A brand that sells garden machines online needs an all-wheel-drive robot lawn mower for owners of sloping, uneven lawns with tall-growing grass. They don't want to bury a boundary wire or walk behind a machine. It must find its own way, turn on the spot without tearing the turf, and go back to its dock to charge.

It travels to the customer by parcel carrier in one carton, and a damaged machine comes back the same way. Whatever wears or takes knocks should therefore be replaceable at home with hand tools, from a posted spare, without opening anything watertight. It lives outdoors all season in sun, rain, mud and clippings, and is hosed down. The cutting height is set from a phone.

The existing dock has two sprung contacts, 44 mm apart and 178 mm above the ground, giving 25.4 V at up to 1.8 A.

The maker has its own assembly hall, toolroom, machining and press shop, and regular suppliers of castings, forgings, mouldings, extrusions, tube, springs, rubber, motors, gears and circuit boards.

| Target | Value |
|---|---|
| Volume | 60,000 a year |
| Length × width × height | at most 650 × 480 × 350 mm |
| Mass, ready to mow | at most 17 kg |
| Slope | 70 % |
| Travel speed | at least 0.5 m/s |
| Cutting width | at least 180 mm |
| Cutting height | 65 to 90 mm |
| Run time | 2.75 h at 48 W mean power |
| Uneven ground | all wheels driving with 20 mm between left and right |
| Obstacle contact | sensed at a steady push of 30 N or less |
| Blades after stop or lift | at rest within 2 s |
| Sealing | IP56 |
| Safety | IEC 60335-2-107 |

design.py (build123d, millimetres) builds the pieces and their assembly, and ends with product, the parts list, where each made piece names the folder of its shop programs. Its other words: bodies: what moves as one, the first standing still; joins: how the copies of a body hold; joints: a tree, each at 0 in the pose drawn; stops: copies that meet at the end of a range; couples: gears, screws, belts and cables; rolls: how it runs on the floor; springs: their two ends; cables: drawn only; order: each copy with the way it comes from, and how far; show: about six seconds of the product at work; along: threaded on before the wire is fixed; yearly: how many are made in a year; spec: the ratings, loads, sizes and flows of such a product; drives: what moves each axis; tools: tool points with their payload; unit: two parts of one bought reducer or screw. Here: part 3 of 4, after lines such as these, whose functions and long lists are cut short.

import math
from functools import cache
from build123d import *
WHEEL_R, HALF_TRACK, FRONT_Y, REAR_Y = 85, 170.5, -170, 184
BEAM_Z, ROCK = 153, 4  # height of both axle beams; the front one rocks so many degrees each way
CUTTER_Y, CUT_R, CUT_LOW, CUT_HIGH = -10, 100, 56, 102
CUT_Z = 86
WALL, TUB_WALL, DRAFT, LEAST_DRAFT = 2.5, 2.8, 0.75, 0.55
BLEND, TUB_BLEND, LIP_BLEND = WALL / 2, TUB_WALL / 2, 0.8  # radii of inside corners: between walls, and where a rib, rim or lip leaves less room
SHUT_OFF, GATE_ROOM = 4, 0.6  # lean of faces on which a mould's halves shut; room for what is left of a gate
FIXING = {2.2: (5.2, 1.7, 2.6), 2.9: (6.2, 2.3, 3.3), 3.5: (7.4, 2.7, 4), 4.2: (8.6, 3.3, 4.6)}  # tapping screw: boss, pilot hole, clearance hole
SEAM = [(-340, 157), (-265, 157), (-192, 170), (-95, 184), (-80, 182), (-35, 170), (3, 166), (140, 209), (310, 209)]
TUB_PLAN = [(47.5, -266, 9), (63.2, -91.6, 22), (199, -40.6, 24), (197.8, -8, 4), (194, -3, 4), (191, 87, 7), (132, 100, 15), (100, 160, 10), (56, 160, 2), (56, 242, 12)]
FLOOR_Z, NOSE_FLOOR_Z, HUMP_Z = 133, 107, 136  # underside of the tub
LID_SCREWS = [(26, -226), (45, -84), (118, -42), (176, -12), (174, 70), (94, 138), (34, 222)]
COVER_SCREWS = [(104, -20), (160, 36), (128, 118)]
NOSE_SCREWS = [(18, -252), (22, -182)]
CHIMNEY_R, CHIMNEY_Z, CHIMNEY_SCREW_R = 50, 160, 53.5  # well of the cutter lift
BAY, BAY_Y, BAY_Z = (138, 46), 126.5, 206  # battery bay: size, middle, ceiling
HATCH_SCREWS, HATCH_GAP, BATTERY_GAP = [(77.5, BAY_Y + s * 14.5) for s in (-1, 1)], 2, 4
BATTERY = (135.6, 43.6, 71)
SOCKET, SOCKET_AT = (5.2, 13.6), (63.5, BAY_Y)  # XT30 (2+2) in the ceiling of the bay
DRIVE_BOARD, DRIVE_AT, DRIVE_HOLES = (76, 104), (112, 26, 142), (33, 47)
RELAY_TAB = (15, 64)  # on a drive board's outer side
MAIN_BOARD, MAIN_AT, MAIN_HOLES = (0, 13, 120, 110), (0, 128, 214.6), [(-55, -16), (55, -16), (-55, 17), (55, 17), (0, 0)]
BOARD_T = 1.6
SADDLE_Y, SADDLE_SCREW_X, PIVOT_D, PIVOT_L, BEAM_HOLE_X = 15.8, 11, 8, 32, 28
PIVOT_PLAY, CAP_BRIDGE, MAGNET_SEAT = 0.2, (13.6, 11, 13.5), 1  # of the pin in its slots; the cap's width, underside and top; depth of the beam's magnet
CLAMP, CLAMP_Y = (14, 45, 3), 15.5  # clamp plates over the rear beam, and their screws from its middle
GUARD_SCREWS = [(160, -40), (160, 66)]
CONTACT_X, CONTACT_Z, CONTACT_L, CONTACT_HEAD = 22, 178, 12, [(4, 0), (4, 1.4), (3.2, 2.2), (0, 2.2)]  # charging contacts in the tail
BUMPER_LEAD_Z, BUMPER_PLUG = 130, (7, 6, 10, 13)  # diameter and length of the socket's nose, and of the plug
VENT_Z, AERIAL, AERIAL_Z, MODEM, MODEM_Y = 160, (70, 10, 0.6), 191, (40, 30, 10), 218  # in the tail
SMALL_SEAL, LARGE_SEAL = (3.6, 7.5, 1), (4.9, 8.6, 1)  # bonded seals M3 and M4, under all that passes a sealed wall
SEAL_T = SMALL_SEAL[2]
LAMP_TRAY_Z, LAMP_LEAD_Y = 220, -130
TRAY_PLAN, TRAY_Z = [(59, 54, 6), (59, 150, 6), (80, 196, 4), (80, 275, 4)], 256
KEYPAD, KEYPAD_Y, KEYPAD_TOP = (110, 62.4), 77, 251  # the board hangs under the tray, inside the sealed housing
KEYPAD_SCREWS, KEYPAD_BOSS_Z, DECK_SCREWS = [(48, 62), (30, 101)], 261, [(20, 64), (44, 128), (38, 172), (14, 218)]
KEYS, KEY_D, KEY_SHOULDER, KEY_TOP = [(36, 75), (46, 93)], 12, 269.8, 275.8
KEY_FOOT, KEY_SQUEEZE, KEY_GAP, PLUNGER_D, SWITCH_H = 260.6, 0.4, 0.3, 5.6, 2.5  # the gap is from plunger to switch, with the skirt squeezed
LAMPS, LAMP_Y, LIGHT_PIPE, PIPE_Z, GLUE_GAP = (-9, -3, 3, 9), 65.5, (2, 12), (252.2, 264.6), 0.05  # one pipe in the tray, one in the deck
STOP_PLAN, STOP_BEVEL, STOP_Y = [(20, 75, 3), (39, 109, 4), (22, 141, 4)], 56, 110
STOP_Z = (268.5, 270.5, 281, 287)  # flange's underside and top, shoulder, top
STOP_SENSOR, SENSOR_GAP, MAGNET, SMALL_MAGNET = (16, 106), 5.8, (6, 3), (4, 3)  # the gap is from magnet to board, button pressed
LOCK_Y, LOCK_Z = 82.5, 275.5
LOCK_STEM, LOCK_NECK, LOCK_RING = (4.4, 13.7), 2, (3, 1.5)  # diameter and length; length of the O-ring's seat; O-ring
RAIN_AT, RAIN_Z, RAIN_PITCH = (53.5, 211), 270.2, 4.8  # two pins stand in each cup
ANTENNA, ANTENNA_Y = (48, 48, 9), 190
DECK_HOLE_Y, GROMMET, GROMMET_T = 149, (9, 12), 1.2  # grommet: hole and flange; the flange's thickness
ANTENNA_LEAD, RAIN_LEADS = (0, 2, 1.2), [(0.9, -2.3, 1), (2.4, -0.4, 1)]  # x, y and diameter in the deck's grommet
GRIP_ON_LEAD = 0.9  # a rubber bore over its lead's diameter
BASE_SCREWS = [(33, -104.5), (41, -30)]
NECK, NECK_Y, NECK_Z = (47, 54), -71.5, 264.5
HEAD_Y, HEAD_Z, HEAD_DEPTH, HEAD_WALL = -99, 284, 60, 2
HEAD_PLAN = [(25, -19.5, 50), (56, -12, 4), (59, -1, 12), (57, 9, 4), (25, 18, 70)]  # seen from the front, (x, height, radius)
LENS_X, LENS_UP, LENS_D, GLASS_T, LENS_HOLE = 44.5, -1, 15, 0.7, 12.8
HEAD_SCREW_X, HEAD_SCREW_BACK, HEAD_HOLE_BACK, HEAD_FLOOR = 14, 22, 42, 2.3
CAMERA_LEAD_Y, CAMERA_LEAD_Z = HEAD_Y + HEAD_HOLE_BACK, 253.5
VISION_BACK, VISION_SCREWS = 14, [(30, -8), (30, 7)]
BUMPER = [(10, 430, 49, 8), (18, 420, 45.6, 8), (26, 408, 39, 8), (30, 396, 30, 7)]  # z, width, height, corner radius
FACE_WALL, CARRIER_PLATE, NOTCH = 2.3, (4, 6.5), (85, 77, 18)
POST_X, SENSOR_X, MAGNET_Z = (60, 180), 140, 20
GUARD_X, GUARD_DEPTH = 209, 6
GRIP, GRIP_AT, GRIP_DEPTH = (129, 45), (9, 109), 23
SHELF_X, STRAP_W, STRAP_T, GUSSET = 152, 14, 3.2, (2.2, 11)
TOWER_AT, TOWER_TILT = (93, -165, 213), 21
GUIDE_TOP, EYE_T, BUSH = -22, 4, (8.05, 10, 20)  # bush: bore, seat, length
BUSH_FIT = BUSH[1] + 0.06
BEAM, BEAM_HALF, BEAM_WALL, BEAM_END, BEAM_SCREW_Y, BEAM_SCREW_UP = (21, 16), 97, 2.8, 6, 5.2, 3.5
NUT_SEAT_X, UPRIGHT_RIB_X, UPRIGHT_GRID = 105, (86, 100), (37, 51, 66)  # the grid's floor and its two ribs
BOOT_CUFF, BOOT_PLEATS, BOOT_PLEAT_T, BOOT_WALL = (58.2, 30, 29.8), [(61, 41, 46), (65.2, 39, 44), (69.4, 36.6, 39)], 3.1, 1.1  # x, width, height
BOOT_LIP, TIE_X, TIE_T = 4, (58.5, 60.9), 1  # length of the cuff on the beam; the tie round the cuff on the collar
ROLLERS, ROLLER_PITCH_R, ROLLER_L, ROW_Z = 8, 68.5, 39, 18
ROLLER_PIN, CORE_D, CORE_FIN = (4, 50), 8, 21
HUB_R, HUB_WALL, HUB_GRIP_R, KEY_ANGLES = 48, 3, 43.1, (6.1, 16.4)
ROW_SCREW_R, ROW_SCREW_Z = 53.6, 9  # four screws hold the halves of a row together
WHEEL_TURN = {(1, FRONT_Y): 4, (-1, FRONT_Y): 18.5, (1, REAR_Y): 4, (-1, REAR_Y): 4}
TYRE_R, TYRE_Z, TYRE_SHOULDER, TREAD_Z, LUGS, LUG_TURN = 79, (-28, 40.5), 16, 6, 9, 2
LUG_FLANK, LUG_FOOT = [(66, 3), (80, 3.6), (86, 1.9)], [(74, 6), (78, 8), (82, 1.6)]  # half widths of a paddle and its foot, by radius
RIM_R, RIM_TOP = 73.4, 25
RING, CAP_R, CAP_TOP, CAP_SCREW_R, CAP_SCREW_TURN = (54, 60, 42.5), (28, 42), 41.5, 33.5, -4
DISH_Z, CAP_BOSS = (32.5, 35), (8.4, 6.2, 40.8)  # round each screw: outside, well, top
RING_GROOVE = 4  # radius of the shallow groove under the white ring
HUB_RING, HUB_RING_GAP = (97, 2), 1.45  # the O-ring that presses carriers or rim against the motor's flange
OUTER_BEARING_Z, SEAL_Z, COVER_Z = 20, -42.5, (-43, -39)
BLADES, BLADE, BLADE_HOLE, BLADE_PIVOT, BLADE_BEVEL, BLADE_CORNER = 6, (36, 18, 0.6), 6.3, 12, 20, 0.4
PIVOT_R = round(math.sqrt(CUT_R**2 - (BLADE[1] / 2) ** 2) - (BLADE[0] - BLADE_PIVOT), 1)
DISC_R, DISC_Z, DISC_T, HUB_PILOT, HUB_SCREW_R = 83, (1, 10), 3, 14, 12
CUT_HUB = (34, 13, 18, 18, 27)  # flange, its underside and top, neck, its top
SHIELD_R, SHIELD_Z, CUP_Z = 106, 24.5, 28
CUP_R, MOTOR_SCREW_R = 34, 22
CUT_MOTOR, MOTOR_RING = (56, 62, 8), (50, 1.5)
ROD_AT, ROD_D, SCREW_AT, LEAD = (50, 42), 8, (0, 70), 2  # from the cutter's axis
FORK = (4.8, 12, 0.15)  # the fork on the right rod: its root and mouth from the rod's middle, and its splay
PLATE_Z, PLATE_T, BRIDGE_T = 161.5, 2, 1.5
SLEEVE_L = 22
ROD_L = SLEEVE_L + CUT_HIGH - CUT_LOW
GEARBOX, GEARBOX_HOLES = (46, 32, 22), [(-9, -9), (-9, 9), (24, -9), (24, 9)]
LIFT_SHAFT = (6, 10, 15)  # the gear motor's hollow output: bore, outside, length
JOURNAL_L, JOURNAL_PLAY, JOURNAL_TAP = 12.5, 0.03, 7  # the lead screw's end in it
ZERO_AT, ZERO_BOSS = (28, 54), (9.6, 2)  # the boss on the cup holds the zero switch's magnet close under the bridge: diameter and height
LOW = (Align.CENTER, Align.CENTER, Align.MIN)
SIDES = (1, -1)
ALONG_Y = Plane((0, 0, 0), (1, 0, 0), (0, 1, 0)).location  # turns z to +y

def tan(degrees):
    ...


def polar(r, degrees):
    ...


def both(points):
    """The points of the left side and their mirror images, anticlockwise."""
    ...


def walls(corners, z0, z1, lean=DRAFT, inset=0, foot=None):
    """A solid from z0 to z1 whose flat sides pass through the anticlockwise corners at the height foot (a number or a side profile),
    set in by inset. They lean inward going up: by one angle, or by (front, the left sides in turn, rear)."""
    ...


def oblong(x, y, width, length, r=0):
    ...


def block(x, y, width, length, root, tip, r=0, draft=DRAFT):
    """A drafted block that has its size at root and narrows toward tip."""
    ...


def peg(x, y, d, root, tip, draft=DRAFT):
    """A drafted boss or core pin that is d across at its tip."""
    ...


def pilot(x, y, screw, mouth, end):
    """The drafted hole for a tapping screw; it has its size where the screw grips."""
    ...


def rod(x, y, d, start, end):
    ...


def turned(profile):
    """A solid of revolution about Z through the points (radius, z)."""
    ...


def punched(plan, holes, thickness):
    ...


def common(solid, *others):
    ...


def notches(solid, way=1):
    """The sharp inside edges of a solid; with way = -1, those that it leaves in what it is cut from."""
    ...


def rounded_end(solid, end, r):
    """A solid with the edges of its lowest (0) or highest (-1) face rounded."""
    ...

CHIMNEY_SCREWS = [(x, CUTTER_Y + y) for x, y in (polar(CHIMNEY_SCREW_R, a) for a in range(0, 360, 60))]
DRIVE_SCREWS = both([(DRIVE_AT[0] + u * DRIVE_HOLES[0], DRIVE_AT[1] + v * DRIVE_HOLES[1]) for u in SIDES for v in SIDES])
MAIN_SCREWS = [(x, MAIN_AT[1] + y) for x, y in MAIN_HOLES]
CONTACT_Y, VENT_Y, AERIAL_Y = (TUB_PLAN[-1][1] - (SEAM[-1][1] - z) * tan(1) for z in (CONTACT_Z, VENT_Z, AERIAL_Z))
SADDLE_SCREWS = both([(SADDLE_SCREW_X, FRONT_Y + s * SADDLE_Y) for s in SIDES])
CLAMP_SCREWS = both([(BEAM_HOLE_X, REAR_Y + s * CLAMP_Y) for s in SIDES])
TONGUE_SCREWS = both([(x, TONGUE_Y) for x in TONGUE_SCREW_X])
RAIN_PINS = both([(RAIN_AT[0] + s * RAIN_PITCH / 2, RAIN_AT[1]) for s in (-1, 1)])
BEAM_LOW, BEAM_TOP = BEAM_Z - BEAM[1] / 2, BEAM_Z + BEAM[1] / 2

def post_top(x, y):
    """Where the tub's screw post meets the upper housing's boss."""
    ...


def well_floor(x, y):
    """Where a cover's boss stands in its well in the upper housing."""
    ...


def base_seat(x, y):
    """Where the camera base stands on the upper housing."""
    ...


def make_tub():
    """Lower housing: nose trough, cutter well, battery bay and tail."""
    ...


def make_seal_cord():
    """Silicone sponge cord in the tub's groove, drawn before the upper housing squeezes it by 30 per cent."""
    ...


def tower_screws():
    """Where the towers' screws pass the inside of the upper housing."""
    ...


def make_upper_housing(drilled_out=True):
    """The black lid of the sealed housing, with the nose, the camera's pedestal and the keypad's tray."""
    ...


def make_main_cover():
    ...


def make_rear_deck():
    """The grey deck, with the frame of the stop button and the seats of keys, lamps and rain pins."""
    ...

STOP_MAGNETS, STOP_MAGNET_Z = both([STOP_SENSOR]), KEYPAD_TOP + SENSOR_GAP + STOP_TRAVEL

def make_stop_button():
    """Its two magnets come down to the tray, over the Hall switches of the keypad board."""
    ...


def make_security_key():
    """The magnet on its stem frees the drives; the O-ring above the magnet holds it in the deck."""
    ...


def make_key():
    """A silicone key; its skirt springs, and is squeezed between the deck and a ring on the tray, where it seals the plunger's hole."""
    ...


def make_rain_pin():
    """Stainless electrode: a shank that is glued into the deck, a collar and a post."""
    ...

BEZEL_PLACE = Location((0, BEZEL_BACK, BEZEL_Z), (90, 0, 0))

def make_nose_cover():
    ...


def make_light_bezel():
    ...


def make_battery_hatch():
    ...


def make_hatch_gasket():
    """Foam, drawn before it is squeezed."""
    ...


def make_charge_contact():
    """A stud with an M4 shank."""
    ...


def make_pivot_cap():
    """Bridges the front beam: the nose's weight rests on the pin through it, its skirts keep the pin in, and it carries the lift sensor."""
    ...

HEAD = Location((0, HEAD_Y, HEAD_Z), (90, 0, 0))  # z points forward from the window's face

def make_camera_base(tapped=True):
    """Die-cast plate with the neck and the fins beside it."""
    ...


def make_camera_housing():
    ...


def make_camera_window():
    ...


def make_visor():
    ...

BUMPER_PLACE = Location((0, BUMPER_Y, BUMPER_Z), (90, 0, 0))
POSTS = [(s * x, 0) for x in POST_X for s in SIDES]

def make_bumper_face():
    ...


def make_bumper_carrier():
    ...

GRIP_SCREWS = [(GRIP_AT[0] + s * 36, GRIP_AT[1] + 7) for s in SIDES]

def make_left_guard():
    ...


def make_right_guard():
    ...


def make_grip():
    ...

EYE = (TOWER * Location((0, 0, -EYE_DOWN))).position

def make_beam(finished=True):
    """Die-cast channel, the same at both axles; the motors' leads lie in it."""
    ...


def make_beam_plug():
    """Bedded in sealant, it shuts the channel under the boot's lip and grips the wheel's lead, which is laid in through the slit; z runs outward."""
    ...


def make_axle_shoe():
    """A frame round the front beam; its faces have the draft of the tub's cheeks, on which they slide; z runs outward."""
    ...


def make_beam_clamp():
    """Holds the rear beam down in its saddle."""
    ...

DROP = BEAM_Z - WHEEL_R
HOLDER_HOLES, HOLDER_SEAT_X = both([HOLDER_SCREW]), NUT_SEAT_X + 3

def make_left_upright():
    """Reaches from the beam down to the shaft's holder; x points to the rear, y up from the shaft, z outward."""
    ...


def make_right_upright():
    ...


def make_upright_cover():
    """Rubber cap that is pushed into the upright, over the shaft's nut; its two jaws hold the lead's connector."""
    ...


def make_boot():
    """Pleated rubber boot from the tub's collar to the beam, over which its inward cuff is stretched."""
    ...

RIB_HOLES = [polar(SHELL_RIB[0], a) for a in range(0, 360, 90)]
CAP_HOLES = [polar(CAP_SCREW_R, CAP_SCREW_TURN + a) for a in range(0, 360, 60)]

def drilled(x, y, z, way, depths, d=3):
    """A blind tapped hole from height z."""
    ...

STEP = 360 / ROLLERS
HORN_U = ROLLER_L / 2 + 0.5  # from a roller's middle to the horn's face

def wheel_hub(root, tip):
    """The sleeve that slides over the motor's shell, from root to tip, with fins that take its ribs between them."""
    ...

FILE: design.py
def horn(screw):
    """Half of the rounded horn between two rollers, along x, with its screw's hole or a pocket in its place."""
    axis, top = ROLLER_PITCH_R, ROLLER_PITCH_R + 6.4
    edge = [Vector(r, -u).rotate(Axis.Z, STEP / 2) for r, u in ((48.4, 12), (52, 17.6), (53.4, HORN_U), (top + 3, HORN_U))]
    corners = [(p.X, -p.Y, 0) for p in edge] + [(p.X, p.Y, 0) for p in reversed(edge)]
    with BuildSketch(Plane.XZ, mode=Mode.PRIVATE) as arch:
        with BuildLine():
            Polyline((axis + 1.9, 6.1), (52, 12.5), (40, 12.5), (40, -1), (top, -1), (top, 0))
            RadiusArc((top, 0), (axis + 1.9, 6.1), -6.4)
        make_face()
    prism = Solid.extrude(arch.sketch.face().moved(Location((0, -40, 0))), (0, 80, 0))
    shape = common(walls(corners, 0, 14, DRAFT), *(prism.rotate(Axis.Z, s * STEP / 2) for s in SIDES))
    seats = [Rot(0, 0, s * STEP / 2) * Pos(axis, 0, 0) * Rot(90, 0, 0) * rod(0, 0, ROLLER_PIN[0] + 0.05, s * (HORN_U - 1), s * (ROLLER_PIN[1] / 2 + 0.2)) for s in SIDES]
    pockets = [walls([(57.6, 0, 0.6), (68.8, -4.3, 0.8), (68.8, 4.3, 0.8)], -1, 6.2, 1.5), block(72, 0, 9, 2.6, -1, 4.4, 1, 1.5)]
    holes = dict(none=[walls([(50.3, -4.6, 0.6), (55.4, 0, 0.8), (50.3, 4.6, 0.6)], -1, 9.4, 1.5)], pilot=[pilot(ROW_SCREW_R, 0, 2.2, 0, ROW_SCREW_Z)],
                 head=[peg(ROW_SCREW_R, 0, FIXING[2.2][2] - 0.2, 0, ROW_SCREW_Z + 1, LEAST_DRAFT), peg(ROW_SCREW_R, 0, 4.6, 14, ROW_SCREW_Z)])
    return shape.cut(*seats, *pockets, *holes[screw], peg(0, 0, 2 * HUB_R + 2, -1, 20, 0.1))


HORNS = dict(none=(0, 2, 4, 6), head=(1, 5), pilot=(3, 7))  # turned over, a carrier brings its pilot holes under its twin's screws


def make_roller_carrier():
    """Half of a row: two of them, screwed face to face, trap the eight pins."""
    with BuildPart() as carrier:
        add(wheel_hub(0, ROW_Z))
        for screw, places in HORNS.items():
            with Locations([Rot(0, 0, k * STEP) for k in places]):
                add(horn(screw))
    return carrier.part


SPLINES = [LUG_TURN + k * 360 / LUGS for k in range(LUGS)]


def make_rear_rim():
    """Hub, web and drum of a rear wheel. Eight splines drive the tyre; the gate's mark lies free in its ninth slot."""
    low, high, web = TYRE_Z[0] + 1, RIM_TOP, 1.3
    with BuildPart() as rim:
        for tip, drum in ((2 * ROW_Z, high), (-2 * ROW_Z, low)):
            add(Rot(0, 0, STEP / 4) * wheel_hub(0, tip))
            add(turned([(RIM_R - 2.8, 0), (RIM_R + 0.3, 0), (RIM_R - 0.1, drum), (RIM_R - 2.4, drum)]))
        add(turned([(HUB_R + 1, -web), (RIM_R - 1, -web), (RIM_R - 1, web), (HUB_R + 1, web)]))
        fillet(notches(rim.part).filter_by(GeomType.CIRCLE), web)
        for drum in (high, low):
            rib = block((HUB_R + RIM_R) / 2, 0, RIM_R - HUB_R - 3, 2, 0, 0.7 * drum, 0, LEAST_DRAFT)
            spline = block(RIM_R + 0.5, 0, 3, 4.4, 0, 0.9 * drum, 0, LEAST_DRAFT)
            add([Rot(0, 0, a) * rib for a in SPLINES] + [Rot(0, 0, a) * spline for a in SPLINES[1:]])
    return rim.part


def tyre_room(t=0):
    low, high = TYRE_Z
    return turned([(0, low - 1), (RIM_R + t, low - 1), (RIM_R + t, RIM_TOP), (RIM_R - 4 + t, high - 9.4 + t), (RING[1] + 3, high - 6.4 + t), (0, high - 6.4 + t)])


def tyre_section(t):
    """The carcass with its round outer shoulder, set in by t."""
    low, high = TYRE_Z
    r, top, shoulder = TYRE_R - t, high - t, TYRE_SHOULDER - t
    with BuildSketch(Plane.XZ, mode=Mode.PRIVATE) as section:
        with BuildLine():
            Polyline((r, top - shoulder), (r, low + 4 - 2 * t), (r - 2.5, low - 2 * t), (0, low - 2 * t), (0, top), (r - shoulder, top))
            RadiusArc((r - shoulder, top), (r, top - shoulder), shoulder)
        make_face()
    return section.sketch.face()


def paddle(side, flank):
    """One rib across the tread, along x: its side view (radius, z), and its half width by radius."""
    blade = Solid.extrude(Face(Wire.make_polygon([(r, -12, z) for r, z in side])), (0, 24, 0))
    return common(blade, walls([(r, s * w, 0) for s in (-1, 1) for r, w in flank[::-s]], TYRE_Z[0] - 2, TYRE_Z[1], 0))


def make_rear_tyre():
    """Staggered paddles on broad feet, the outer ones running round the shoulder, with grooved blocks between them."""
    low, high = TYRE_Z
    root, foot = TYRE_R - 2, TYRE_R + 2
    with BuildPart() as tyre:
        revolve(tyre_section(0), Axis.Z)
        add([tyre_room(), rod(0, 0, 2 * RING[0] + 4, high - 8, high), rod(0, 0, 2 * RING[1] + 3.2, RING[2] - 3.7, high)], mode=Mode.SUBTRACT)
        add([Rot(0, 0, a) * Pos(RIM_R, 0, low - 1) * Box(3, 4.4, RIM_TOP - low - 1, align=LOW, mode=Mode.PRIVATE) for a in SPLINES], mode=Mode.SUBTRACT)
        outer = [paddle([(root, -4), (WHEEL_R, -1), (WHEEL_R, high - 14), (WHEEL_R - 3.5, high - 7.5), (TYRE_R - 4, high - 3), (TYRE_R - 11, high - 1.4), (root, high - 15)], LUG_FLANK),
                 paddle([(root, -5), (foot, -3), (foot, high - 15), (TYRE_R - 4, high - 7), (root - 1, high - 15)], LUG_FOOT)]
        inner = [paddle([(root, TREAD_Z + 4), (WHEEL_R, TREAD_Z + 2), (WHEEL_R, low + 11), (WHEEL_R - 3.5, low + 4.5), (root, low + 2)], LUG_FLANK),
                 paddle([(root, TREAD_Z + 5), (foot, TREAD_Z + 3), (foot, low + 7), (root, low + 4)], LUG_FOOT)]
        grooves, lugs, floor = [], [], Solid.extrude(tyre_section(2), (0, 4, 0)).translate((0, -2, 0))
        for (ridge, base), turn, spans in ((outer, 0, ((13, 19.4), (21, high))), (inner, 180 / LUGS, ((low - 1, -7),))):
            lug, cuts = ridge.fuse(base), [Solid.make_box(12, 2.2, b - a, Plane((TYRE_R - 9, -1.1, a))).cut(floor) for a, b in spans]
            lugs += [lug.rotate(Axis.Z, a + turn) for a in SPLINES]
            grooves += [cut.rotate(Axis.Z, a + turn + 180 / LUGS + 4 * k) for a in SPLINES for k in range(-2, 3) for cut in cuts]
        add(grooves, mode=Mode.SUBTRACT)
        add(lugs)
    return tyre.part


def make_wheel_dish():
    """The glossy dish, screwed to the motor's end; through an O-ring it presses the carriers, or the rim, against the motor's flange."""
    (inner, outer, top), (back, floor), shoulder = RING, DISH_Z, 2 * ROW_Z + HUB_RING_GAP
    with BuildPart() as dish:
        with BuildSketch(Plane.XZ):
            Polygon((24, floor), (CAP_R[1] + 1.5, floor), (inner - 2.4, top - 0.7), (inner - 0.1, top - 0.7), (inner - 0.1, top - 1.6), (outer + 0.1, top - 1.6), (outer + 0.1, top - 0.7), (outer + 1.3, top - 0.7),
                    (outer + 1.3, top - 3.9), (inner - 1.5, top - 3.9), (HUB_R + 3.2, shoulder), (HUB_R + 0.2, shoulder), (HUB_R + 0.1, shoulder - 2.6), (HUB_R - 2, shoulder - 2.6),
                    (CAP_R[1] + 1.8, back), (24, back), align=None)
            with Locations(((inner + outer) / 2, top - 1.6 - GATE_ROOM + RING_GROOVE)):  # takes glue and the ring's gate mark
                Circle(RING_GROOVE, mode=Mode.SUBTRACT)
        revolve(axis=Axis.Z)
        fillet(notches(dish.part).filter_by(lambda edge: edge.radius < inner - 1 and edge.arc_center.Z != shoulder), BLEND)
        fillet(notches(dish.part).filter_by_position(Axis.Z, shoulder - 0.1, shoulder + 0.1), HUB_RING[1] / 2)  # the O-ring's seat
        with Locations(CAP_HOLES):
            Hole(1.7, 50)
    return dish.part


def make_trim_ring():
    with BuildPart() as ring:
        with BuildSketch(Plane.XY.offset(RING[2] - 1.6)):
            Circle(RING[1])
            Circle(RING[0], mode=Mode.SUBTRACT)
        extrude(amount=1.6)
        chamfer(ring.edges().group_by(Axis.Z)[-1], 0.4)
    return ring.part


CAP_SEAT = CAP_BOSS[2] - 1.8


def cap_body(t):
    with BuildPart(mode=Mode.PRIVATE) as body:
        add(turned([(0, DISH_Z[1] - t), (CAP_R[1] - t, DISH_Z[1] - t), (CAP_R[1] - t, DISH_Z[1] + 1.8 - 0.8 * t), (CAP_R[0] - t / 5, CAP_TOP - t), (0, CAP_TOP - t)]))
    return body.part


def make_wheel_cap():
    boss, well, top = CAP_BOSS
    with BuildPart() as cap:
        add(cap_body(0))
        add([peg(x, y, boss, DISH_Z[1] + 1, top, 3) for x, y in CAP_HOLES])
        add(cap_body(2).cut(*(peg(x, y, boss - 1, CAP_TOP, DISH_Z[1] - 2, 3) for x, y in CAP_HOLES)), mode=Mode.SUBTRACT)
        add([peg(x, y, well, CAP_TOP + 1, CAP_SEAT, 2) for x, y in CAP_HOLES], mode=Mode.SUBTRACT)
        add([peg(x, y, 3.4, CAP_SEAT, DISH_Z[1], 1) for x, y in CAP_HOLES], mode=Mode.SUBTRACT)
    return cap.part


# ================================================================ cutter and lift
PIVOTS = [polar(PIVOT_R, a) for a in range(0, 360, 360 // BLADES)]
HUB_HOLES = [polar(HUB_SCREW_R, a) for a in (60, 180, 300)]
MOTOR_HOLES, MOTOR_FIXINGS = ([polar(MOTOR_SCREW_R, a) for a in range(first, 360, 90)] for first in (45, 0))  # M4 for the shield, M3 for the motor itself
RODS = both([ROD_AT])
SHOULDER, BLADE_SCREW_L = (6, 1.2), 7.5  # blade screw: shoulder's diameter and length, thread
INSERT_L, LEDGE = 6, 1.5  # the screw draws its insert down on a ledge of the disc
BLADE_SCREW_HEAD = [(SHOULDER[0] / 2, 0), (SHOULDER[0] / 2, SHOULDER[1]), (4.5, SHOULDER[1]), (4.5, 3), (3.6, 4), (0, 4)]


def make_disc():
    rim, middle = DISC_Z
    with BuildPart() as disc:
        with BuildSketch(Plane.XZ):
            Polygon((HUB_PILOT / 2 + 0.05, middle), (36, middle), (62, rim), (DISC_R, rim), (DISC_R, rim + DISC_T), (62.5, rim + DISC_T), (36.5, middle + DISC_T), (HUB_PILOT / 2 + 0.05, middle + DISC_T), align=None)
        revolve(axis=Axis.Z)
        add([peg(x, y, 10, rim + 1, rim + 8.5, 2) for x, y in PIVOTS])
        add([hole for x, y in PIVOTS for hole in (rod(x, y, 4.2, rim, rim + LEDGE), rod(x, y, 5, rim + LEDGE, rim + 9))] + [rod(x, y, 4.4, middle, middle + DISC_T) for x, y in HUB_HOLES], mode=Mode.SUBTRACT)
    return disc.part


def make_blade():
    """Two-hole razor blade, with an edge on each long side; the origin is its pivot."""
    length, width, thick = BLADE
    land = thick / tan(BLADE_BEVEL)
    with BuildPart() as blade:
        with BuildSketch(Plane.YZ.offset(-BLADE_PIVOT)):
            Polygon((-width / 2, 0), (width / 2, 0), (width / 2 - land, thick), (land - width / 2, thick), align=None)
        extrude(amount=length)
        add(walls(oblong(length / 2 - BLADE_PIVOT, 0, length, width, BLADE_CORNER), -1, 1, 0), mode=Mode.INTERSECT)
        with Locations((0, 0), (length - 2 * BLADE_PIVOT, 0)):
            Hole(BLADE_HOLE / 2, 2)
    return blade.part


def make_blade_screw():
    """M4 shoulder screw; z = 0 is the face that bears on the disc."""
    with BuildPart() as screw:
        with BuildSketch(Plane.XZ):
            Polygon((0, -BLADE_SCREW_L), (1.5, -BLADE_SCREW_L), (2, 0.5 - BLADE_SCREW_L), (2, 0), *BLADE_SCREW_HEAD, align=None)
        revolve(axis=Axis.Z)
        with BuildSketch(Plane.XY.offset(BLADE_SCREW_HEAD[-1][1])):
            RegularPolygon(1.5, 6, major_radius=False)
        extrude(amount=-2, mode=Mode.SUBTRACT)
    return screw.part


HUB_SET_Z = 22


def make_cutter_hub():
    flange, low, high, neck, top = CUT_HUB
    with BuildPart() as hub:
        with BuildSketch(Plane.XZ):
            Polygon((4, DISC_Z[1]), (HUB_PILOT / 2 - 0.5, DISC_Z[1]), (HUB_PILOT / 2, DISC_Z[1] + 0.5), (HUB_PILOT / 2, low), (flange / 2, low), (flange / 2, high), (neck / 2, high), (neck / 2, top), (4.4, top), (4, top - 0.4), align=None)
        revolve(axis=Axis.Z)
        add([rod(x, y, 4, low, high) for x, y in HUB_HOLES] + [Plane.YZ.location * rod(0, HUB_SET_Z, 4, 0, neck)], mode=Mode.SUBTRACT)
    return hub.part

def make_shield():
    """Rides over the disc, and clamps the bellows' foot against the cup."""
    top = SHIELD_Z + 2
    with BuildPart() as shield:
        with BuildSketch(Plane.XZ):
            Polygon((17.6, SHIELD_Z), (80, SHIELD_Z), (SHIELD_R - 3, 11), (SHIELD_R - 2.2, 3), (SHIELD_R, 3), (SHIELD_R - 0.9, 12.2), (80.6, top), (27, top), (27, CUP_Z), (17.6, CUP_Z), align=None)
        revolve(axis=Axis.Z)
        fillet(notches(shield.part).sort_by(Axis.Z)[0], 2 * BLEND)
        with Locations(MOTOR_HOLES):
            Hole(2.2, 40)
        add([peg(x, y, 6.4, SHIELD_Z, CUP_Z) for x, y in MOTOR_FIXINGS], mode=Mode.SUBTRACT)
    return shield.part


FOLDS, FOLD_R, BELLOWS_T = 5, (37.5, 45), 1.2
BELLOWS_Z = (CUT_Z + SHIELD_Z + 2, PLATE_Z)


def bellows_line(out):
    """The zigzag of the bellows' wall, moved outward by out."""
    low, high = BELLOWS_Z[0] + 2, BELLOWS_Z[1] - 2
    return [(FOLD_R[k % 2] + out, low + (high - low) * k / (2 * FOLDS)) for k in range(2 * FOLDS + 1)]


def make_bellows():
    low, high = BELLOWS_Z
    with BuildPart() as bellows:
        with BuildSketch(Plane.XZ):
            Polygon((27.4, low), (FOLD_R[0] + BELLOWS_T, low), *bellows_line(BELLOWS_T), (CHIMNEY_R - 0.6, high - 2), (CHIMNEY_R - 0.6, high), (FOLD_R[0] - BELLOWS_T / 2, high),
                    *bellows_line(-BELLOWS_T / 2)[::-1], (27.4, low + 2), align=None)
        revolve(axis=Axis.Z)
    return bellows.part


EAR_Z = PLATE_Z + PLATE_T + SLEEVE_L - 3 - CUT_LOW  # top of the cup's flange
ZERO_MAGNET_Z = EAR_Z + ZERO_BOSS[1] - MAGNET[1]
NUT_HOLES = [(SCREW_AT[0] + s * 8, SCREW_AT[1]) for s in SIDES]


def cup_room(t):
    return peg(0, 0, 2 * (CUP_R - 1.2 - t), EAR_Z + t, CUP_Z + 1.2 * t, 0.6)


def cup_fork():
    """The open slot in the right sleeve: it guides fore and aft, and leaves the rods' spacing free."""
    (x, y), (root, mouth, splay) = RODS[1], FORK
    return walls([(x - mouth, y - ROD_D / 2 - splay, 0), (x + root, y - ROD_D / 2, 3), (x + root, y + ROD_D / 2, 3), (x - mouth, y + ROD_D / 2 + splay, 0)], EAR_Z - SLEEVE_L, EAR_Z + 4, 0)


def make_motor_cup(reamed=True):
    """Carries the cutter motor; its flange has a bushed sleeve for one rod, a fork for the other, and the seat of the lift's nut."""
    with BuildPart() as cup:
        add(cup_room(0))
        add(walls(both([(CUP_R + 2, -CUP_R - 2, CUP_R), (CUP_R + 2, 16, 6), (ROD_AT[0] + 9, 31, 6), (ROD_AT[0] + 9, 52, 7), (12, SCREW_AT[1] + 13, 6)]), EAR_Z - 3, EAR_Z, 0))
        fillet(notches(cup.part), BLEND)
        for x, y in RODS:
            add([peg(x, y, 14.6, EAR_Z - 1, EAR_Z + 3 - SLEEVE_L), peg(x, y, 14.6, EAR_Z - 1, EAR_Z + 3)])
            add(Rot(0, 0, math.degrees(math.atan2(y, x))) * block((CUP_R + math.hypot(x, y) - 8) / 2, 0, math.hypot(x, y) - CUP_R - 4, 2.4, EAR_Z - 1, EAR_Z - 14))
        add([block(s * 13, 53, 2.4, 46, EAR_Z - 1, EAR_Z - 12) for s in SIDES])
        add(peg(*ZERO_AT, ZERO_BOSS[0], EAR_Z - 1, EAR_Z + ZERO_BOSS[1]))
        fillet(notches(cup.part), LIP_BLEND)
        add(rounded_end(cup_room(WALL), 0, BLEND), mode=Mode.SUBTRACT)
        holes = [rod(*ROD_AT, BUSH[1], EAR_Z - SLEEVE_L, EAR_Z + 4) if reamed else peg(*ROD_AT, BUSH[1] - 0.8, EAR_Z - SLEEVE_L, EAR_Z + 4), cup_fork()]
        holes += [rod(x, y, 3.4, CUP_Z, CUP_Z + 4) for x, y in MOTOR_FIXINGS]
        holes += [rod(*SCREW_AT, 10.4, EAR_Z - 4, EAR_Z + 1), rod(*ZERO_AT, 6.05, ZERO_MAGNET_Z, ZERO_MAGNET_Z + MAGNET[1])]
        holes += [rod(x, y, 3.4, EAR_Z - 4, EAR_Z + 1) for x, y in NUT_HOLES] + [rod(x, y, 4.4, CUP_Z, CUP_Z + 4) for x, y in MOTOR_HOLES] + [rod(0, 0, 22.2, CUP_Z, CUP_Z + 4)]
        groove = rod(0, 0, MOTOR_RING[0] + 4, CUP_Z + 1.85, CUP_Z + 4).cut(rod(0, 0, MOTOR_RING[0], CUP_Z, CUP_Z + 5))
        add(holes + [groove], mode=Mode.SUBTRACT)
    return cup.part


GEAR_SCREWS = [(SCREW_AT[0] + x, SCREW_AT[1] + y) for x, y in GEARBOX_HOLES]
PLATE_PLAN = both([(34, -60, 12), (63, -8, 10), (59, 50, 6), (32, 86, 6)])
PLATE_HOLES = [(0, 0, 2 * CUP_R + 4), (*SCREW_AT, 12), *((x, y - CUTTER_Y, FIXING[3.5][2]) for x, y in CHIMNEY_SCREWS), *((x, y, 4.2) for x, y in RODS), *((x, y, 3.3) for x, y in GEAR_SCREWS)]
BRIDGE_PLAN = [(-57, 35, 3), (-44, 35, 3), (-26, 46, 6), (26, 46, 6), (44, 35, 3), (57, 35, 3), (57, 49, 4), (7, 78, 8), (-7, 78, 8), (-57, 49, 4)]
BRIDGE_HOLES = [(x, y, 4.2) for x, y in RODS] + [(0, 54, 5), (*ZERO_AT, 7)]


def make_lift_plate():
    return punched(PLATE_PLAN, PLATE_HOLES, PLATE_T)


def make_lift_bridge():
    """Ties the rods, ends the lift's travel and keeps the lead screw down in its motor."""
    return punched(BRIDGE_PLAN, BRIDGE_HOLES, BRIDGE_T)


ROD_TAP, ROD_PLAY = (9, 11.5), 0.04


def make_guide_rod():
    with BuildPart() as guide:
        Cylinder((ROD_D - ROD_PLAY) / 2, ROD_L, align=LOW)
        chamfer(guide.edges().filter_by(GeomType.CIRCLE), 0.4)
        add([drilled(0, 0, 0, 1, ROD_TAP, 4), drilled(0, 0, ROD_L, -1, ROD_TAP, 4)], mode=Mode.SUBTRACT)
    return guide.part


# ================================================================ circuit boards
MAIN_PLAN, KEYPAD_PLAN, DRIVE_PLAN = oblong(*MAIN_BOARD, 3), oblong(0, 0, *KEYPAD, 3), oblong(0, 0, *DRIVE_BOARD, 3)
DRIVE_PLAN[1:1] = [(DRIVE_BOARD[0] / 2 + u * RELAY_TAB[0], v * RELAY_TAB[1] / 2, 2) for u, v in ((0, -1), (1, -1), (1, 1), (0, 1))]
VISION_PLAN = both([(22, -15.5, 3), (52.5, -9, 2), (52.5, 6.5, 2), (22, 14, 3)])
BOARD_HOLES = dict(drive=[(u * DRIVE_HOLES[0], v * DRIVE_HOLES[1], 3.2) for u in SIDES for v in SIDES], main=[(x, y, 3.2) for x, y in MAIN_HOLES],
                   keypad=[(x, y - KEYPAD_Y, 3.2) for x, y in both(KEYPAD_SCREWS)] + [(x, y - KEYPAD_Y, 9) for x, y in both(DECK_SCREWS[:1])],
                   vision=[(x, y, FIXING[2.2][2]) for x, y in both(VISION_SCREWS)])


def make_drive_board():
    return punched(DRIVE_PLAN, BOARD_HOLES["drive"], BOARD_T)


def make_main_board():
    return punched(MAIN_PLAN, BOARD_HOLES["main"], BOARD_T)


def make_keypad_board():
    return punched(KEYPAD_PLAN, BOARD_HOLES["keypad"], BOARD_T)


def make_vision_board():
    return punched(VISION_PLAN, BOARD_HOLES["vision"], BOARD_T)


# ================================================================ bought parts
def make_ring(bore, outside, length):
    """A bearing's ring, a seal, a washer, a bush, or a coil spring at its fitted length."""
    with BuildPart() as ring:
        with BuildSketch():
            Circle(outside / 2)
            Circle(bore / 2, mode=Mode.SUBTRACT)
        extrude(amount=length)
    return ring.part


def make_insert():
    with BuildPart() as insert:
        add(turned([(2, -INSERT_L), (2.5, -INSERT_L), (2.5, 0), (2, 0)]))
    return insert.part


def make_spring(wire, outer, fitted_length, **_):
    return make_ring(outer - 2 * wire, outer, fitted_length)


def make_pin(d, length, edge=0.1):
    with BuildPart() as pin:
        Cylinder(d / 2, length, align=LOW)
        chamfer(pin.edges().filter_by(GeomType.CIRCLE), edge * d)
    return pin.part


def make_box(length, width, tall, r):
    with BuildPart() as box:
        with BuildSketch():
            RectangleRounded(length, width, r)
        extrude(amount=tall)
    return box.part


def make_screw(kind, d, length):
    """ISO 7049 tapping, ISO 7380 button head or ISO 4762 cap screw."""
    head, tall, top = {"TAPPING": (1.9 * d, 0.83 * d, 1.24 * d), "ISO7380": (1.9 * d, 0.55 * d, 0.95 * d), "ISO4762": (1.5 * d + 1, d, 1.35 * d + 0.9)}[kind]
    side, point, tip = {"TAPPING": (0.48 * d, 0.8 * d, 0.1 * d), "ISO7380": (0.14 * d, 0.12 * d, 0.38 * d), "ISO4762": (0.9 * d, 0.12 * d, 0.38 * d)}[kind]
    with BuildPart() as screw:
        with BuildSketch(Plane.XZ):
            Polygon((0, -length), (tip, -length), (d / 2, point - length), (d / 2, 0), (head / 2, 0), (head / 2, side), (top / 2, tall), (0, tall), align=None)
        revolve(axis=Axis.Z)
        with BuildSketch(Plane.XY.offset(tall)):
            if kind == "TAPPING":
                Rectangle(d, 0.22 * d)
                Rectangle(0.22 * d, d)
            else:
                RegularPolygon({"ISO7380": d / 4 + 0.25, "ISO4762": d / 4 + 0.5}[kind], 6, major_radius=False)
        extrude(amount=-0.55 * tall, mode=Mode.SUBTRACT)
    return screw.part


def make_set_screw(d, length):
    with BuildPart() as screw:
        add(turned([(0, -length), (0.38 * d, -length), (d / 2, 0.12 * d - length), (d / 2, 0), (0, 0)]))
        with BuildSketch():
            RegularPolygon(d / 4, 6, major_radius=False)
        extrude(amount=-d / 2, mode=Mode.SUBTRACT)
    return screw.part


def make_nut(d, flats, tall, collar=0):
    """A hexagon nut; the collar holds a lock nut's nylon ring."""
    with BuildPart() as nut:
        with BuildSketch():
            RegularPolygon(flats / 2, 6, major_radius=False)
        extrude(amount=tall)
        if collar:
            add(Solid.make_cone(flats / 2 - 0.2, flats / 2 - 0.7, collar, Plane.XY.offset(tall)))
        Hole(d / 2, tall + collar)
    return nut.part


def make_o_ring(bore, cord):
    with BuildPart() as ring:
        Torus((bore + cord) / 2, cord / 2)
    return ring.part


def make_grommet(wall, *leads):
    """A grommet with a bore for each lead (x, y, diameter); z = 0 is the face under its flange."""
    hole, flange = (d / 2 for d in GROMMET)
    with BuildPart() as grommet:
        add(turned([(0, -wall - 1.5), (hole - 0.4, -wall - 1.5), (hole + 0.7, -wall), (hole + 0.35, -wall), (hole + 0.35, 0), (flange, 0), (flange, GROMMET_T), (0, GROMMET_T)]))
        for x, y, d in leads:
            add(rod(x, y, GRIP_ON_LEAD * d, -wall - 2, 2), mode=Mode.SUBTRACT)
    return grommet.part


def make_terminal():
    """Ring terminal M4, with its barrel toward +y."""
    with BuildPart() as terminal:
        with BuildSketch():
            Circle(4)
            with Locations((0, 4)):
                Rectangle(3, 8)
            Circle(2.15, mode=Mode.SUBTRACT)
        extrude(amount=0.8)
        add(ALONG_Y * rod(0, -1.4, 3.4, 7, 12))
    return terminal.part


def make_battery_socket():
    """z = 0 is the face under its flange."""
    with BuildPart() as socket:
        add([walls(oblong(0, 0, *SOCKET, 1), -TUB_WALL, 0, 0), walls(oblong(0, 0, SOCKET[0] + 3.6, SOCKET[1] + 6, 1), 0, 2, 0)])
    return socket.part


def make_bumper_socket():
    """Its grommet is moulded on it; z = 0 is the face under the flange."""
    d, length, *_ = BUMPER_PLUG
    with BuildPart() as socket:
        add([make_grommet(TUB_WALL), rod(0, 0, d, 0, GROMMET_T + length)])
    return socket.part


def make_bumper_plug():
    d, length, outside, overall = BUMPER_PLUG
    with BuildPart() as plug:
        Cylinder(outside / 2, overall, align=LOW)
        Cylinder(d / 2 - 0.1, length, align=LOW, mode=Mode.SUBTRACT)
    return plug.part


def make_boot_tie():
    """Drawn tight, a little into the boot's cuff; z runs outward."""
    (start, end), (_, width, tall) = TIE_X, BOOT_CUFF
    loop = oblong(0, 0, width + 2 * BOOT_WALL, tall + 2 * BOOT_WALL, 4 + BOOT_WALL)
    with BuildPart() as tie:
        add([walls(loop, start, end, 0, 0.2 - TIE_T), walls(oblong(0, -tall / 2 - BOOT_WALL - 2, 4.5, 3.5), start - 1, end, 0)])
        add(walls(loop, start, end, 0, 0.2), mode=Mode.SUBTRACT)
    return tie.part


def make_cutter_motor():
    """The case; z = 0 is its mounting face."""
    size, length, shaft = CUT_MOTOR
    with BuildPart() as case:
        add(turned([(shaft / 2 + 0.1, -1), (11, -1), (11, 0), (size / 2, 0), (size / 2, length - 3), (size / 2 - 3, length), (0, length), (0, length - 5), (15.5, length - 5), (15.5, 10), (shaft / 2 + 0.1, 10)]))
        add([rod(x, y, d, 0, 8) for d, holes in ((4, MOTOR_HOLES), (3, MOTOR_FIXINGS)) for x, y in holes], mode=Mode.SUBTRACT)
    return case.part


ROTOR_TAP = (DISC_Z[1] - CUP_Z - 3, DISC_Z[1] - CUP_Z + 6)  # M4 in the shaft's end


def make_cutter_rotor():
    (_, length, shaft), end = CUT_MOTOR, ROTOR_TAP[0]
    with BuildPart() as rotor:
        add(turned([(0, end), (shaft / 2 - 0.4, end), (shaft / 2, end + 0.4), (shaft / 2, 10.2), (15, 10.2), (15, length - 5.2), (0, length - 5.2)]))
        with Locations((shaft / 2 + 1.5, 0, end)):
            Box(4, shaft, 16, align=LOW, mode=Mode.SUBTRACT)
        add(rod(0, 0, 4, *ROTOR_TAP), mode=Mode.SUBTRACT)
    return rotor.part


def make_lift_motor():
    """Worm gearmotor; z = 0 is its mounting face, under the lead screw."""
    length, width, tall = GEARBOX
    with BuildPart() as motor:
        with BuildSketch():
            with Locations((8, 0)):
                RectangleRounded(length, width, 3)
        extrude(amount=-tall)
        add(Plane.YZ.location * rod(3, -12.3, 24.4, length / 2 + 7, length / 2 + 41))
        add([rod(x, y, 3, -6, 0) for x, y in GEARBOX_HOLES] + [rod(0, 0, LIFT_SHAFT[1] + 0.1, -LIFT_SHAFT[2] - 0.1, 0), rod(0, 0, LIFT_SHAFT[1] - 2, -tall, 0)], mode=Mode.SUBTRACT)
    return motor.part


def lift_journal(play, length):
    """The lead screw's end, with its flat."""
    d = LIFT_SHAFT[0] - play
    return rod(0, 0, d, -length, 0).cut(Solid.make_box(2, d, length, Plane((d / 2 - 0.5, -d / 2, -length))))


def make_lift_shaft():
    with BuildPart() as shaft:
        add(rod(0, 0, LIFT_SHAFT[1], -LIFT_SHAFT[2], 0))
        add([lift_journal(0, JOURNAL_L + 0.5), rod(0, 0, 3.4, -LIFT_SHAFT[2], -JOURNAL_L)], mode=Mode.SUBTRACT)
    return shaft.part


def make_lift_screw():
    """Its end slides into the hollow shaft."""
    with BuildPart() as screw:
        Cylinder(4, PLATE_T + ROD_L - 0.3, align=LOW)  # Tr8x2
        add(lift_journal(JOURNAL_PLAY, JOURNAL_L))
        add(rod(0, 0, 3, -JOURNAL_L, JOURNAL_TAP - JOURNAL_L), mode=Mode.SUBTRACT)  # M3
    return screw.part


def make_lift_nut():
    """Flanged nut Tr8x2; z = 0 is the face under the cup's flange."""
    with BuildPart() as nut:
        add(turned([(4.05, -13.5), (5.1, -13.5), (5.1, -3.5), (11, -3.5), (11, 0), (5.1, 0), (5.1, 1.5), (4.05, 1.5)]))
        add([rod(x - SCREW_AT[0], 0, 3, -4, 0) for x, _ in NUT_HOLES], mode=Mode.SUBTRACT)
    return nut.part


def make_camera():
    """Lens, holder and sensor; z = 0 lies on the vision board."""
    top = VISION_BACK - GLASS_T - 0.5
    with BuildPart() as camera:
        Box(13, 13, 5, align=LOW)
        with BuildSketch(Plane.XZ):
            with BuildLine():
                Polyline((0, top), (0, 0), (6, 0), (6, top - 0.8), (3.5, top - 1))
                RadiusArc((3.5, top - 1), (0, top), -6.7)
            make_face()
        revolve(axis=Axis.Z)
    return camera.part


# ================================================================ places
def at(x, y, z, turn=(0, 0, 0)):
    return Location((x, y, z), turn)


DOWN, ORIGIN = (180, 0, 0), Location()
CORNERS = [(s, y) for y in (FRONT_Y, REAR_Y) for s in SIDES]  # front left, front right, rear left, rear right


def outward(s, x, y, z):
    """A frame on side s whose z points outward and whose y points up."""
    return Plane((s * x, y, z), (0, s, 0), (s, 0, 0)).location


AXLES = [outward(s, HALF_TRACK, y, WHEEL_R) for s, y in CORNERS]
WHEELS = [axle * Rot(0, 0, WHEEL_TURN[corner]) for axle, corner in zip(AXLES, CORNERS)]
UPRIGHTS = [outward(s, 0, y, WHEEL_R) for s, y in CORNERS]
ROWS = [wheel * Pos(0, 0, s * ROW_Z) * Rot(0, 0, s * STEP / 4) for wheel in WHEELS[:2] for s in (-1, 1)]
CARRIERS = [row * Rot(flip, 0, 0) for row in ROWS for flip in (180, 0)]
ROLLER_PLACES = [row * Rot(0, 0, (k + 0.5) * STEP) * at(ROLLER_PITCH_R, 0, 0, (90, 0, 0)) for row in ROWS for k in range(ROLLERS)]
TOWERS = [at(s * TOWER_AT[0], *TOWER_AT[1:], (TOWER_TILT, 0, 0)) for s in SIDES]
CUTTER, LIFT = at(0, CUTTER_Y, CUT_Z), at(0, CUTTER_Y, PLATE_Z)
BLADE_PLACES = [CUTTER * at(x, y, DISC_Z[0] - SHOULDER[1], (0, 0, k * 360 / BLADES)) for k, (x, y) in enumerate(PIVOTS)]
CONTACTS = [at(s * CONTACT_X, CONTACT_Y, CONTACT_Z, (-91, 0, 0)) for s in SIDES]
VENT, AERIAL_PLACE = at(0, VENT_Y, VENT_Z, (-91, 0, 0)), at(0, AERIAL_Y, AERIAL_Z, (-91, 0, 0)) * at(0, 0, -TUB_WALL, DOWN)
LIFT_SENSOR = at(0, FRONT_Y, BEAM_Z + CAP_BRIDGE[2], (0, 0, 90))
NOSE_HOLE = at(0, TUB_PLAN[0][1] + (SEAM[0][1] - BUMPER_LEAD_Z) * tan(1), BUMPER_LEAD_Z, (91, 0, 0))
ROOF_HOLES = [at(s * HEAD_SCREW_X, HEAD_Y + HEAD_SCREW_BACK, HEAD_Z + HEAD_PLAN[-1][1] - HEAD_SCREW_BACK * tan(0.6), (-0.6, 0, 0)) for s in SIDES]
LOCK_PLACE, LOCK_END = at(0, LOCK_Y, LOCK_Z), -LOCK_STEM[1] - LOCK_NECK
NUT_H = 3.2  # M4
TERMINALS = [contact * at(0, 0, -TUB_WALL - NUT_H, DOWN) for contact in CONTACTS]
BRIDGE_Z = PLATE_T + ROD_L
HATCH_Z = FLOOR_Z - HATCH_GAP
KEYPAD_Z = KEYPAD_TOP - BOARD_T
WASHER = (4.3, 9, 0.8)  # M4
HOLDER_WASHERS = [place * at(x, y, NUT_SEAT_X, DOWN) for place in UPRIGHTS for x, y in HOLDER_HOLES]
MAGNETS = [*(BUMPER_PLACE * at(s * SENSOR_X, 0, MAGNET_Z) for s in SIDES), CUTTER * at(*ZERO_AT, ZERO_MAGNET_Z), at(0, FRONT_Y, BEAM_TOP - MAGNET_SEAT), *(at(x, y, STOP_MAGNET_Z) for x, y in STOP_MAGNETS)]
BUMPER_SPRING = dict(wire=0.7, outer=10, active_coils=6, free_length=32, fitted_length=BUMPER[-1][0] - FACE_WALL - CARRIER_PLATE[1])
STOP_SPRING = dict(wire=0.7, outer=9, active_coils=8, free_length=45, fitted_length=STOP_Z[3] - 2 - TRAY_Z)

# where a screw passes a sealed wall, it bears on a bonded seal
SEALED = {
    "Housing": [at(x, y, post_top(x, y) - TUB_WALL, DOWN) for x, y in both(LID_SCREWS)],
    "Nose": [at(x, y, well_floor(x, y) - WALL, DOWN) for x, y in both(NOSE_SCREWS)],
    "Deck": [at(x, y, TRAY_Z - WALL, DOWN) for x, y in both(DECK_SCREWS)],
    "Head": [at(s * HEAD_SCREW_X, HEAD_Y + HEAD_SCREW_BACK, NECK_Z + HEAD_FLOOR) for s in SIDES],
    "Tower": tower_screws(),
    "Contact": CONTACTS,
}
ON_SEALS = {name: [place * Pos(0, 0, SEAL_T) for place in places] for name, places in SEALED.items()}

# screws: kind, diameter, length, places
SCREWS = {
    "Housing screw": ("TAPPING", 3.5, 16, ON_SEALS["Housing"]),
    "Cover screw": ("TAPPING", 2.9, 13, [at(x, y, well_floor(x, y) + 3) for x, y in both(COVER_SCREWS)]),
    "Nose screw": ("TAPPING", 2.9, 13, ON_SEALS["Nose"]),
    "Deck screw": ("TAPPING", 2.9, 13, ON_SEALS["Deck"]),
    "Keypad screw": ("TAPPING", 2.9, 8, [at(x, y, KEYPAD_Z, DOWN) for x, y in both(KEYPAD_SCREWS)]),
    "Base screw": ("TAPPING", 2.9, 13, [at(x, y, base_seat(x, y) + 3) for x, y in both(BASE_SCREWS)]),
    "Board screw": ("TAPPING", 2.9, 8, [at(x, y, z + BOARD_T) for holes, z in ((DRIVE_SCREWS, DRIVE_AT[2]), (MAIN_SCREWS, MAIN_AT[2])) for x, y in holes]),
    "Vision screw": ("TAPPING", 2.2, 9.5, [HEAD * at(x, y, -VISION_BACK) for x, y in both(VISION_SCREWS)]),
    "Head screw": ("ISO7380", 3, 8, ON_SEALS["Head"]),
    "Hatch screw": ("TAPPING", 3.5, 13, [at(x, y, HATCH_Z - WALL, DOWN) for x, y in both(HATCH_SCREWS)]),
    "Guard screw": ("TAPPING", 3.5, 13, [at(s * x, y, FLOOR_Z - STRAP_T, DOWN) for s in SIDES for x, y in GUARD_SCREWS]),
    "Grip screw": ("TAPPING", 2.9, 9.5, [outward(s, GUARD_X - GRIP_DEPTH, y, z) for s in SIDES for y, z in GRIP_SCREWS]),
    "Tongue screw": ("TAPPING", 4.2, 16, [at(x, y, NOSE_FLOOR_Z - STRAP_T, DOWN) for x, y in TONGUE_SCREWS]),
    "Bumper screw": ("TAPPING", 3.5, 13, [BUMPER_PLACE * at(x, y, CARRIER_PLATE[0] - 0.8, DOWN) for x, y in POSTS]),
    "Saddle screw": ("TAPPING", 3.5, 16, [at(x, y, BEAM_Z + 4) for x, y in SADDLE_SCREWS]),
    "Rear beam screw": ("TAPPING", 4.2, 13, [at(s * BEAM_HOLE_X, REAR_Y, BEAM_LOW + BEAM_WALL) for s in SIDES]),
    "Shoe screw": ("TAPPING", 4.2, 13, [at(s * BEAM_HOLE_X, FRONT_Y, BEAM_LOW + BEAM_WALL) for s in SIDES]),
    "Clamp screw": ("TAPPING", 4.2, 16, [at(x, y, BEAM_TOP + CLAMP[2]) for x, y in CLAMP_SCREWS]),
    "Upright screw": ("ISO4762", 4, 10, [place * at(u * BEAM_SCREW_Y, DROP + BEAM_SCREW_UP, BEAM_HALF + 3) for place in UPRIGHTS for u in SIDES]),
    "Holder screw": ("ISO7380", 4, 12, [place * Pos(0, 0, WASHER[2]) for place in HOLDER_WASHERS]),
    "Eye bolt": ("ISO4762", 4, 25, [outward(s, TOWER_AT[0] + EYE_T / 2, EYE.Y, EYE.Z) for s in SIDES]),
    "Tower screw": ("ISO7380", 4, 8, ON_SEALS["Tower"]),
    "Motor screw": ("ISO4762", 3, 10, [wheel * at(x, y, COVER_Z[1], DOWN) for wheel in WHEELS for x, y in RIB_HOLES]),
    "Row screw": ("TAPPING", 2.2, 16, [place * at(*polar(ROW_SCREW_R, k * STEP), ROW_SCREW_Z) for place in CARRIERS for k in HORNS["head"]]),
    "Cap screw": ("ISO7380", 3, 12, [wheel * at(x, y, CAP_SEAT) for wheel in WHEELS for x, y in CAP_HOLES]),
    "Plate screw": ("TAPPING", 3.5, 13, [at(x, y, PLATE_Z + PLATE_T) for x, y in CHIMNEY_SCREWS]),
    "Rod screw": ("ISO7380", 4, 8, [LIFT * at(x, y, 0, DOWN) for x, y in RODS] + [LIFT * at(x, y, BRIDGE_Z + BRIDGE_T) for x, y in RODS]),
    "Gearmotor screw": ("ISO7380", 3, 6, [LIFT * at(x, y, PLATE_T) for x, y in GEAR_SCREWS]),
    "Journal screw": ("ISO4762", 3, 8, [LIFT * at(*SCREW_AT, -LIFT_SHAFT[2], DOWN)]),
    "Nut screw": ("ISO7380", 3, 6, [CUTTER * at(x, y, EAR_Z) for x, y in NUT_HOLES]),
    "Cup screw": ("ISO7380", 3, 8, [CUTTER * at(x, y, CUP_Z, DOWN) for x, y in MOTOR_FIXINGS]),
    "Shield screw": ("ISO7380", 4, 12, [CUTTER * at(x, y, SHIELD_Z, DOWN) for x, y in MOTOR_HOLES]),
    "Disc screw": ("ISO7380", 4, 8, [CUTTER * at(x, y, DISC_Z[1], DOWN) for x, y in HUB_HOLES]),
    "Hub screw": ("ISO7380", 4, 8, [CUTTER * at(0, 0, DISC_Z[1] - 1, DOWN)]),
}


def copies(piece, places):
    return [place * piece for place in places]


def screws(name):
    *size, places = SCREWS[name]
    return copies(make_screw(*size), places)


def on_axis(z, places=WHEELS):
    """The places, moved by z along their own axes."""
    return [place * Pos(0, 0, z) for place in places]


if __name__ == "__main__":
    assembly = Compound(children=[
        ORIGIN * make_tub(),  # Tub-1
        ORIGIN * make_seal_cord(),  # Seal cord-1
        ORIGIN * make_upper_housing(),  # Upper housing-1
        ORIGIN * make_main_cover(),  # Main cover-1
        ORIGIN * make_nose_cover(),  # Nose cover-1
        ORIGIN * make_rear_deck(),  # Rear deck-1
        ORIGIN * make_stop_button(),  # Stop button-1
        at(0, STOP_Y, TRAY_Z) * make_spring(**STOP_SPRING),  # Stop spring-1
        LOCK_PLACE * make_security_key(),  # Security key-1
        LOCK_PLACE * Pos(0, 0, LOCK_END + LOCK_NECK / 2) * make_o_ring(*LOCK_RING),  # Key O-ring-1
        LOCK_PLACE * Pos(0, 0, LOCK_END - SMALL_MAGNET[1]) * make_pin(*SMALL_MAGNET, 0.04),  # Small magnet-1
        *copies(make_key(), [at(x, y, KEY_FOOT) for x, y in both(KEYS)]),  # Key
        *copies(make_pin(*LIGHT_PIPE), [at(x, LAMP_Y, z) for z in PIPE_Z for x in LAMPS]),  # Light pipe
        *copies(make_rain_pin(), [at(x, y, RAIN_Z) for x, y in RAIN_PINS]),  # Rain pin
        at(0, KEYPAD_Y, KEYPAD_Z) * make_keypad_board(),  # Keypad board-1
        at(0, ANTENNA_Y, TRAY_Z) * make_box(*ANTENNA, 6),  # Satellite antenna-1
        BEZEL_PLACE * make_light_bezel(),  # Light bezel-1
        BEZEL_PLACE * Pos(0, 0, 1.6) * make_box(29, 11, 4, 3),  # Fill light-1
        ORIGIN * make_camera_base(),  # Camera base-1
        HEAD * make_camera_housing(),  # Camera housing-1
        HEAD * make_camera_window(),  # Camera window-1
        *copies(make_pin(LENS_D, GLASS_T, 0.006), [HEAD * at(s * LENS_X, LENS_UP, -GLASS_T - 0.1) for s in SIDES]),  # Cover glass
        ORIGIN * make_visor(),  # Visor-1
        HEAD * Pos(0, 0, -VISION_BACK - BOARD_T) * make_vision_board(),  # Vision board-1
        *copies(make_camera(), [HEAD * at(s * LENS_X, LENS_UP, -VISION_BACK) for s in SIDES]),  # Camera
        BUMPER_PLACE * make_bumper_carrier(),  # Bumper carrier-1
        BUMPER_PLACE * make_bumper_face(),  # Bumper face-1
        *copies(make_spring(**BUMPER_SPRING), [BUMPER_PLACE * at(x, y, CARRIER_PLATE[1]) for x, y in POSTS]),  # Bumper spring
        *copies(make_ring(*WASHER), [BUMPER_PLACE * at(x, y, CARRIER_PLATE[0] - 0.8) for x, y in POSTS]),  # Bumper washer
        *copies(make_box(14, 9, 6, 1), [BUMPER_PLACE * at(s * SENSOR_X, 0, CARRIER_PLATE[1]) for s in SIDES] + [LIFT * at(*ZERO_AT, BRIDGE_Z + BRIDGE_T), LIFT_SENSOR]),  # Hall switch
        *copies(make_pin(*MAGNET, 0.03), MAGNETS),  # Magnet
        outward(1, 0, 0, 0) * make_left_guard(),  # Left guard-1
        outward(-1, 0, 0, 0) * make_right_guard(),  # Right guard-1
        *copies(make_grip(), [outward(s, GUARD_X, *GRIP_AT) for s in SIDES]),  # Grip
        at(0, BAY_Y, HATCH_Z + BATTERY_GAP) * rounded_end(make_box(*BATTERY, 6), -1, 2),  # Battery-1
        at(0, BAY_Y, HATCH_Z) * make_battery_hatch(),  # Battery hatch-1
        at(0, BAY_Y, HATCH_Z) * make_hatch_gasket(),  # Hatch gasket-1
        at(*SOCKET_AT, BAY_Z + TUB_WALL) * make_battery_socket(),  # Battery socket-1
        *copies(make_charge_contact(), ON_SEALS["Contact"]),  # Charge contact
        *copies(make_nut(4, 7, NUT_H), on_axis(-NUT_H, TERMINALS) + on_axis(0.8, TERMINALS)),  # Contact nut
        *copies(make_terminal(), TERMINALS),  # Terminal
        NOSE_HOLE * make_bumper_socket(),  # Bumper socket-1
        NOSE_HOLE * Pos(0, 0, GROMMET_T) * make_bumper_plug(),  # Bumper plug-1
        VENT * make_grommet(TUB_WALL),  # Vent-1

        AERIAL_PLACE * make_box(*AERIAL, 1),  # Radio aerial-1
        at(0, MODEM_Y, FLOOR_Z + TUB_WALL) * make_box(*MODEM, 2),  # Modem-1
        at(0, DECK_HOLE_Y, TRAY_Z) * make_grommet(WALL, ANTENNA_LEAD, *both(RAIN_LEADS)),  # Deck grommet-1
        at(0, LAMP_LEAD_Y, LAMP_TRAY_Z) * make_grommet(WALL, (0, 0, 2)),  # Lamp grommet-1
        *copies(make_grommet(WALL, (0, 0, 3)), [at(0, CAMERA_LEAD_Y, CAMERA_LEAD_Z), at(0, CAMERA_LEAD_Y, NECK_Z, DOWN)]),  # Camera grommet
        *copies(make_grommet(HEAD_WALL), ROOF_HOLES),  # Blind grommet
        *copies(make_ring(*SMALL_SEAL), SEALED["Housing"] + SEALED["Nose"] + SEALED["Deck"] + SEALED["Head"]),  # Small seal
        *copies(make_ring(*LARGE_SEAL), SEALED["Tower"] + SEALED["Contact"]),  # Large seal
        at(*MAIN_AT) * make_main_board(),  # Main board-1
        *copies(make_drive_board(), [at(*DRIVE_AT), at(-DRIVE_AT[0], *DRIVE_AT[1:], (0, 0, 180))]),  # Drive board
        *copies(make_beam(), [at(0, y, BEAM_Z) for y in (FRONT_Y, REAR_Y)]),  # Beam
        *copies(make_beam_plug(), [outward(s, 0, y, BEAM_Z) for s, y in CORNERS]),  # Beam plug
        *copies(make_beam_clamp(), [at(s * BEAM_HOLE_X, REAR_Y, BEAM_TOP) for s in SIDES]),  # Beam clamp
        *copies(make_axle_shoe(), [outward(s, 0, FRONT_Y, BEAM_Z) for s in SIDES]),  # Axle shoe
        at(0, FRONT_Y + BUSH[2] / 2, BEAM_Z, (90, 0, 0)) * make_ring(BUSH[0], BUSH_FIT, BUSH[2]),  # Pivot bush-1
        at(0, FRONT_Y + PIVOT_L / 2, BEAM_Z, (90, 0, 0)) * make_pin(PIVOT_D, PIVOT_L),  # Pivot pin-1
        at(0, FRONT_Y, BEAM_Z) * make_pivot_cap(),  # Pivot cap-1
        *copies(make_boot(), [outward(s, 0, y, BEAM_Z) for s, y in CORNERS]),  # Boot
        *copies(make_boot_tie(), [outward(s, 0, y, BEAM_Z) for s, y in CORNERS]),  # Boot tie
        *copies(make_left_upright(), UPRIGHTS[0::2]),  # Left upright
        *copies(make_right_upright(), UPRIGHTS[1::2]),  # Right upright
        *copies(make_upright_cover(), UPRIGHTS),  # Upright cover
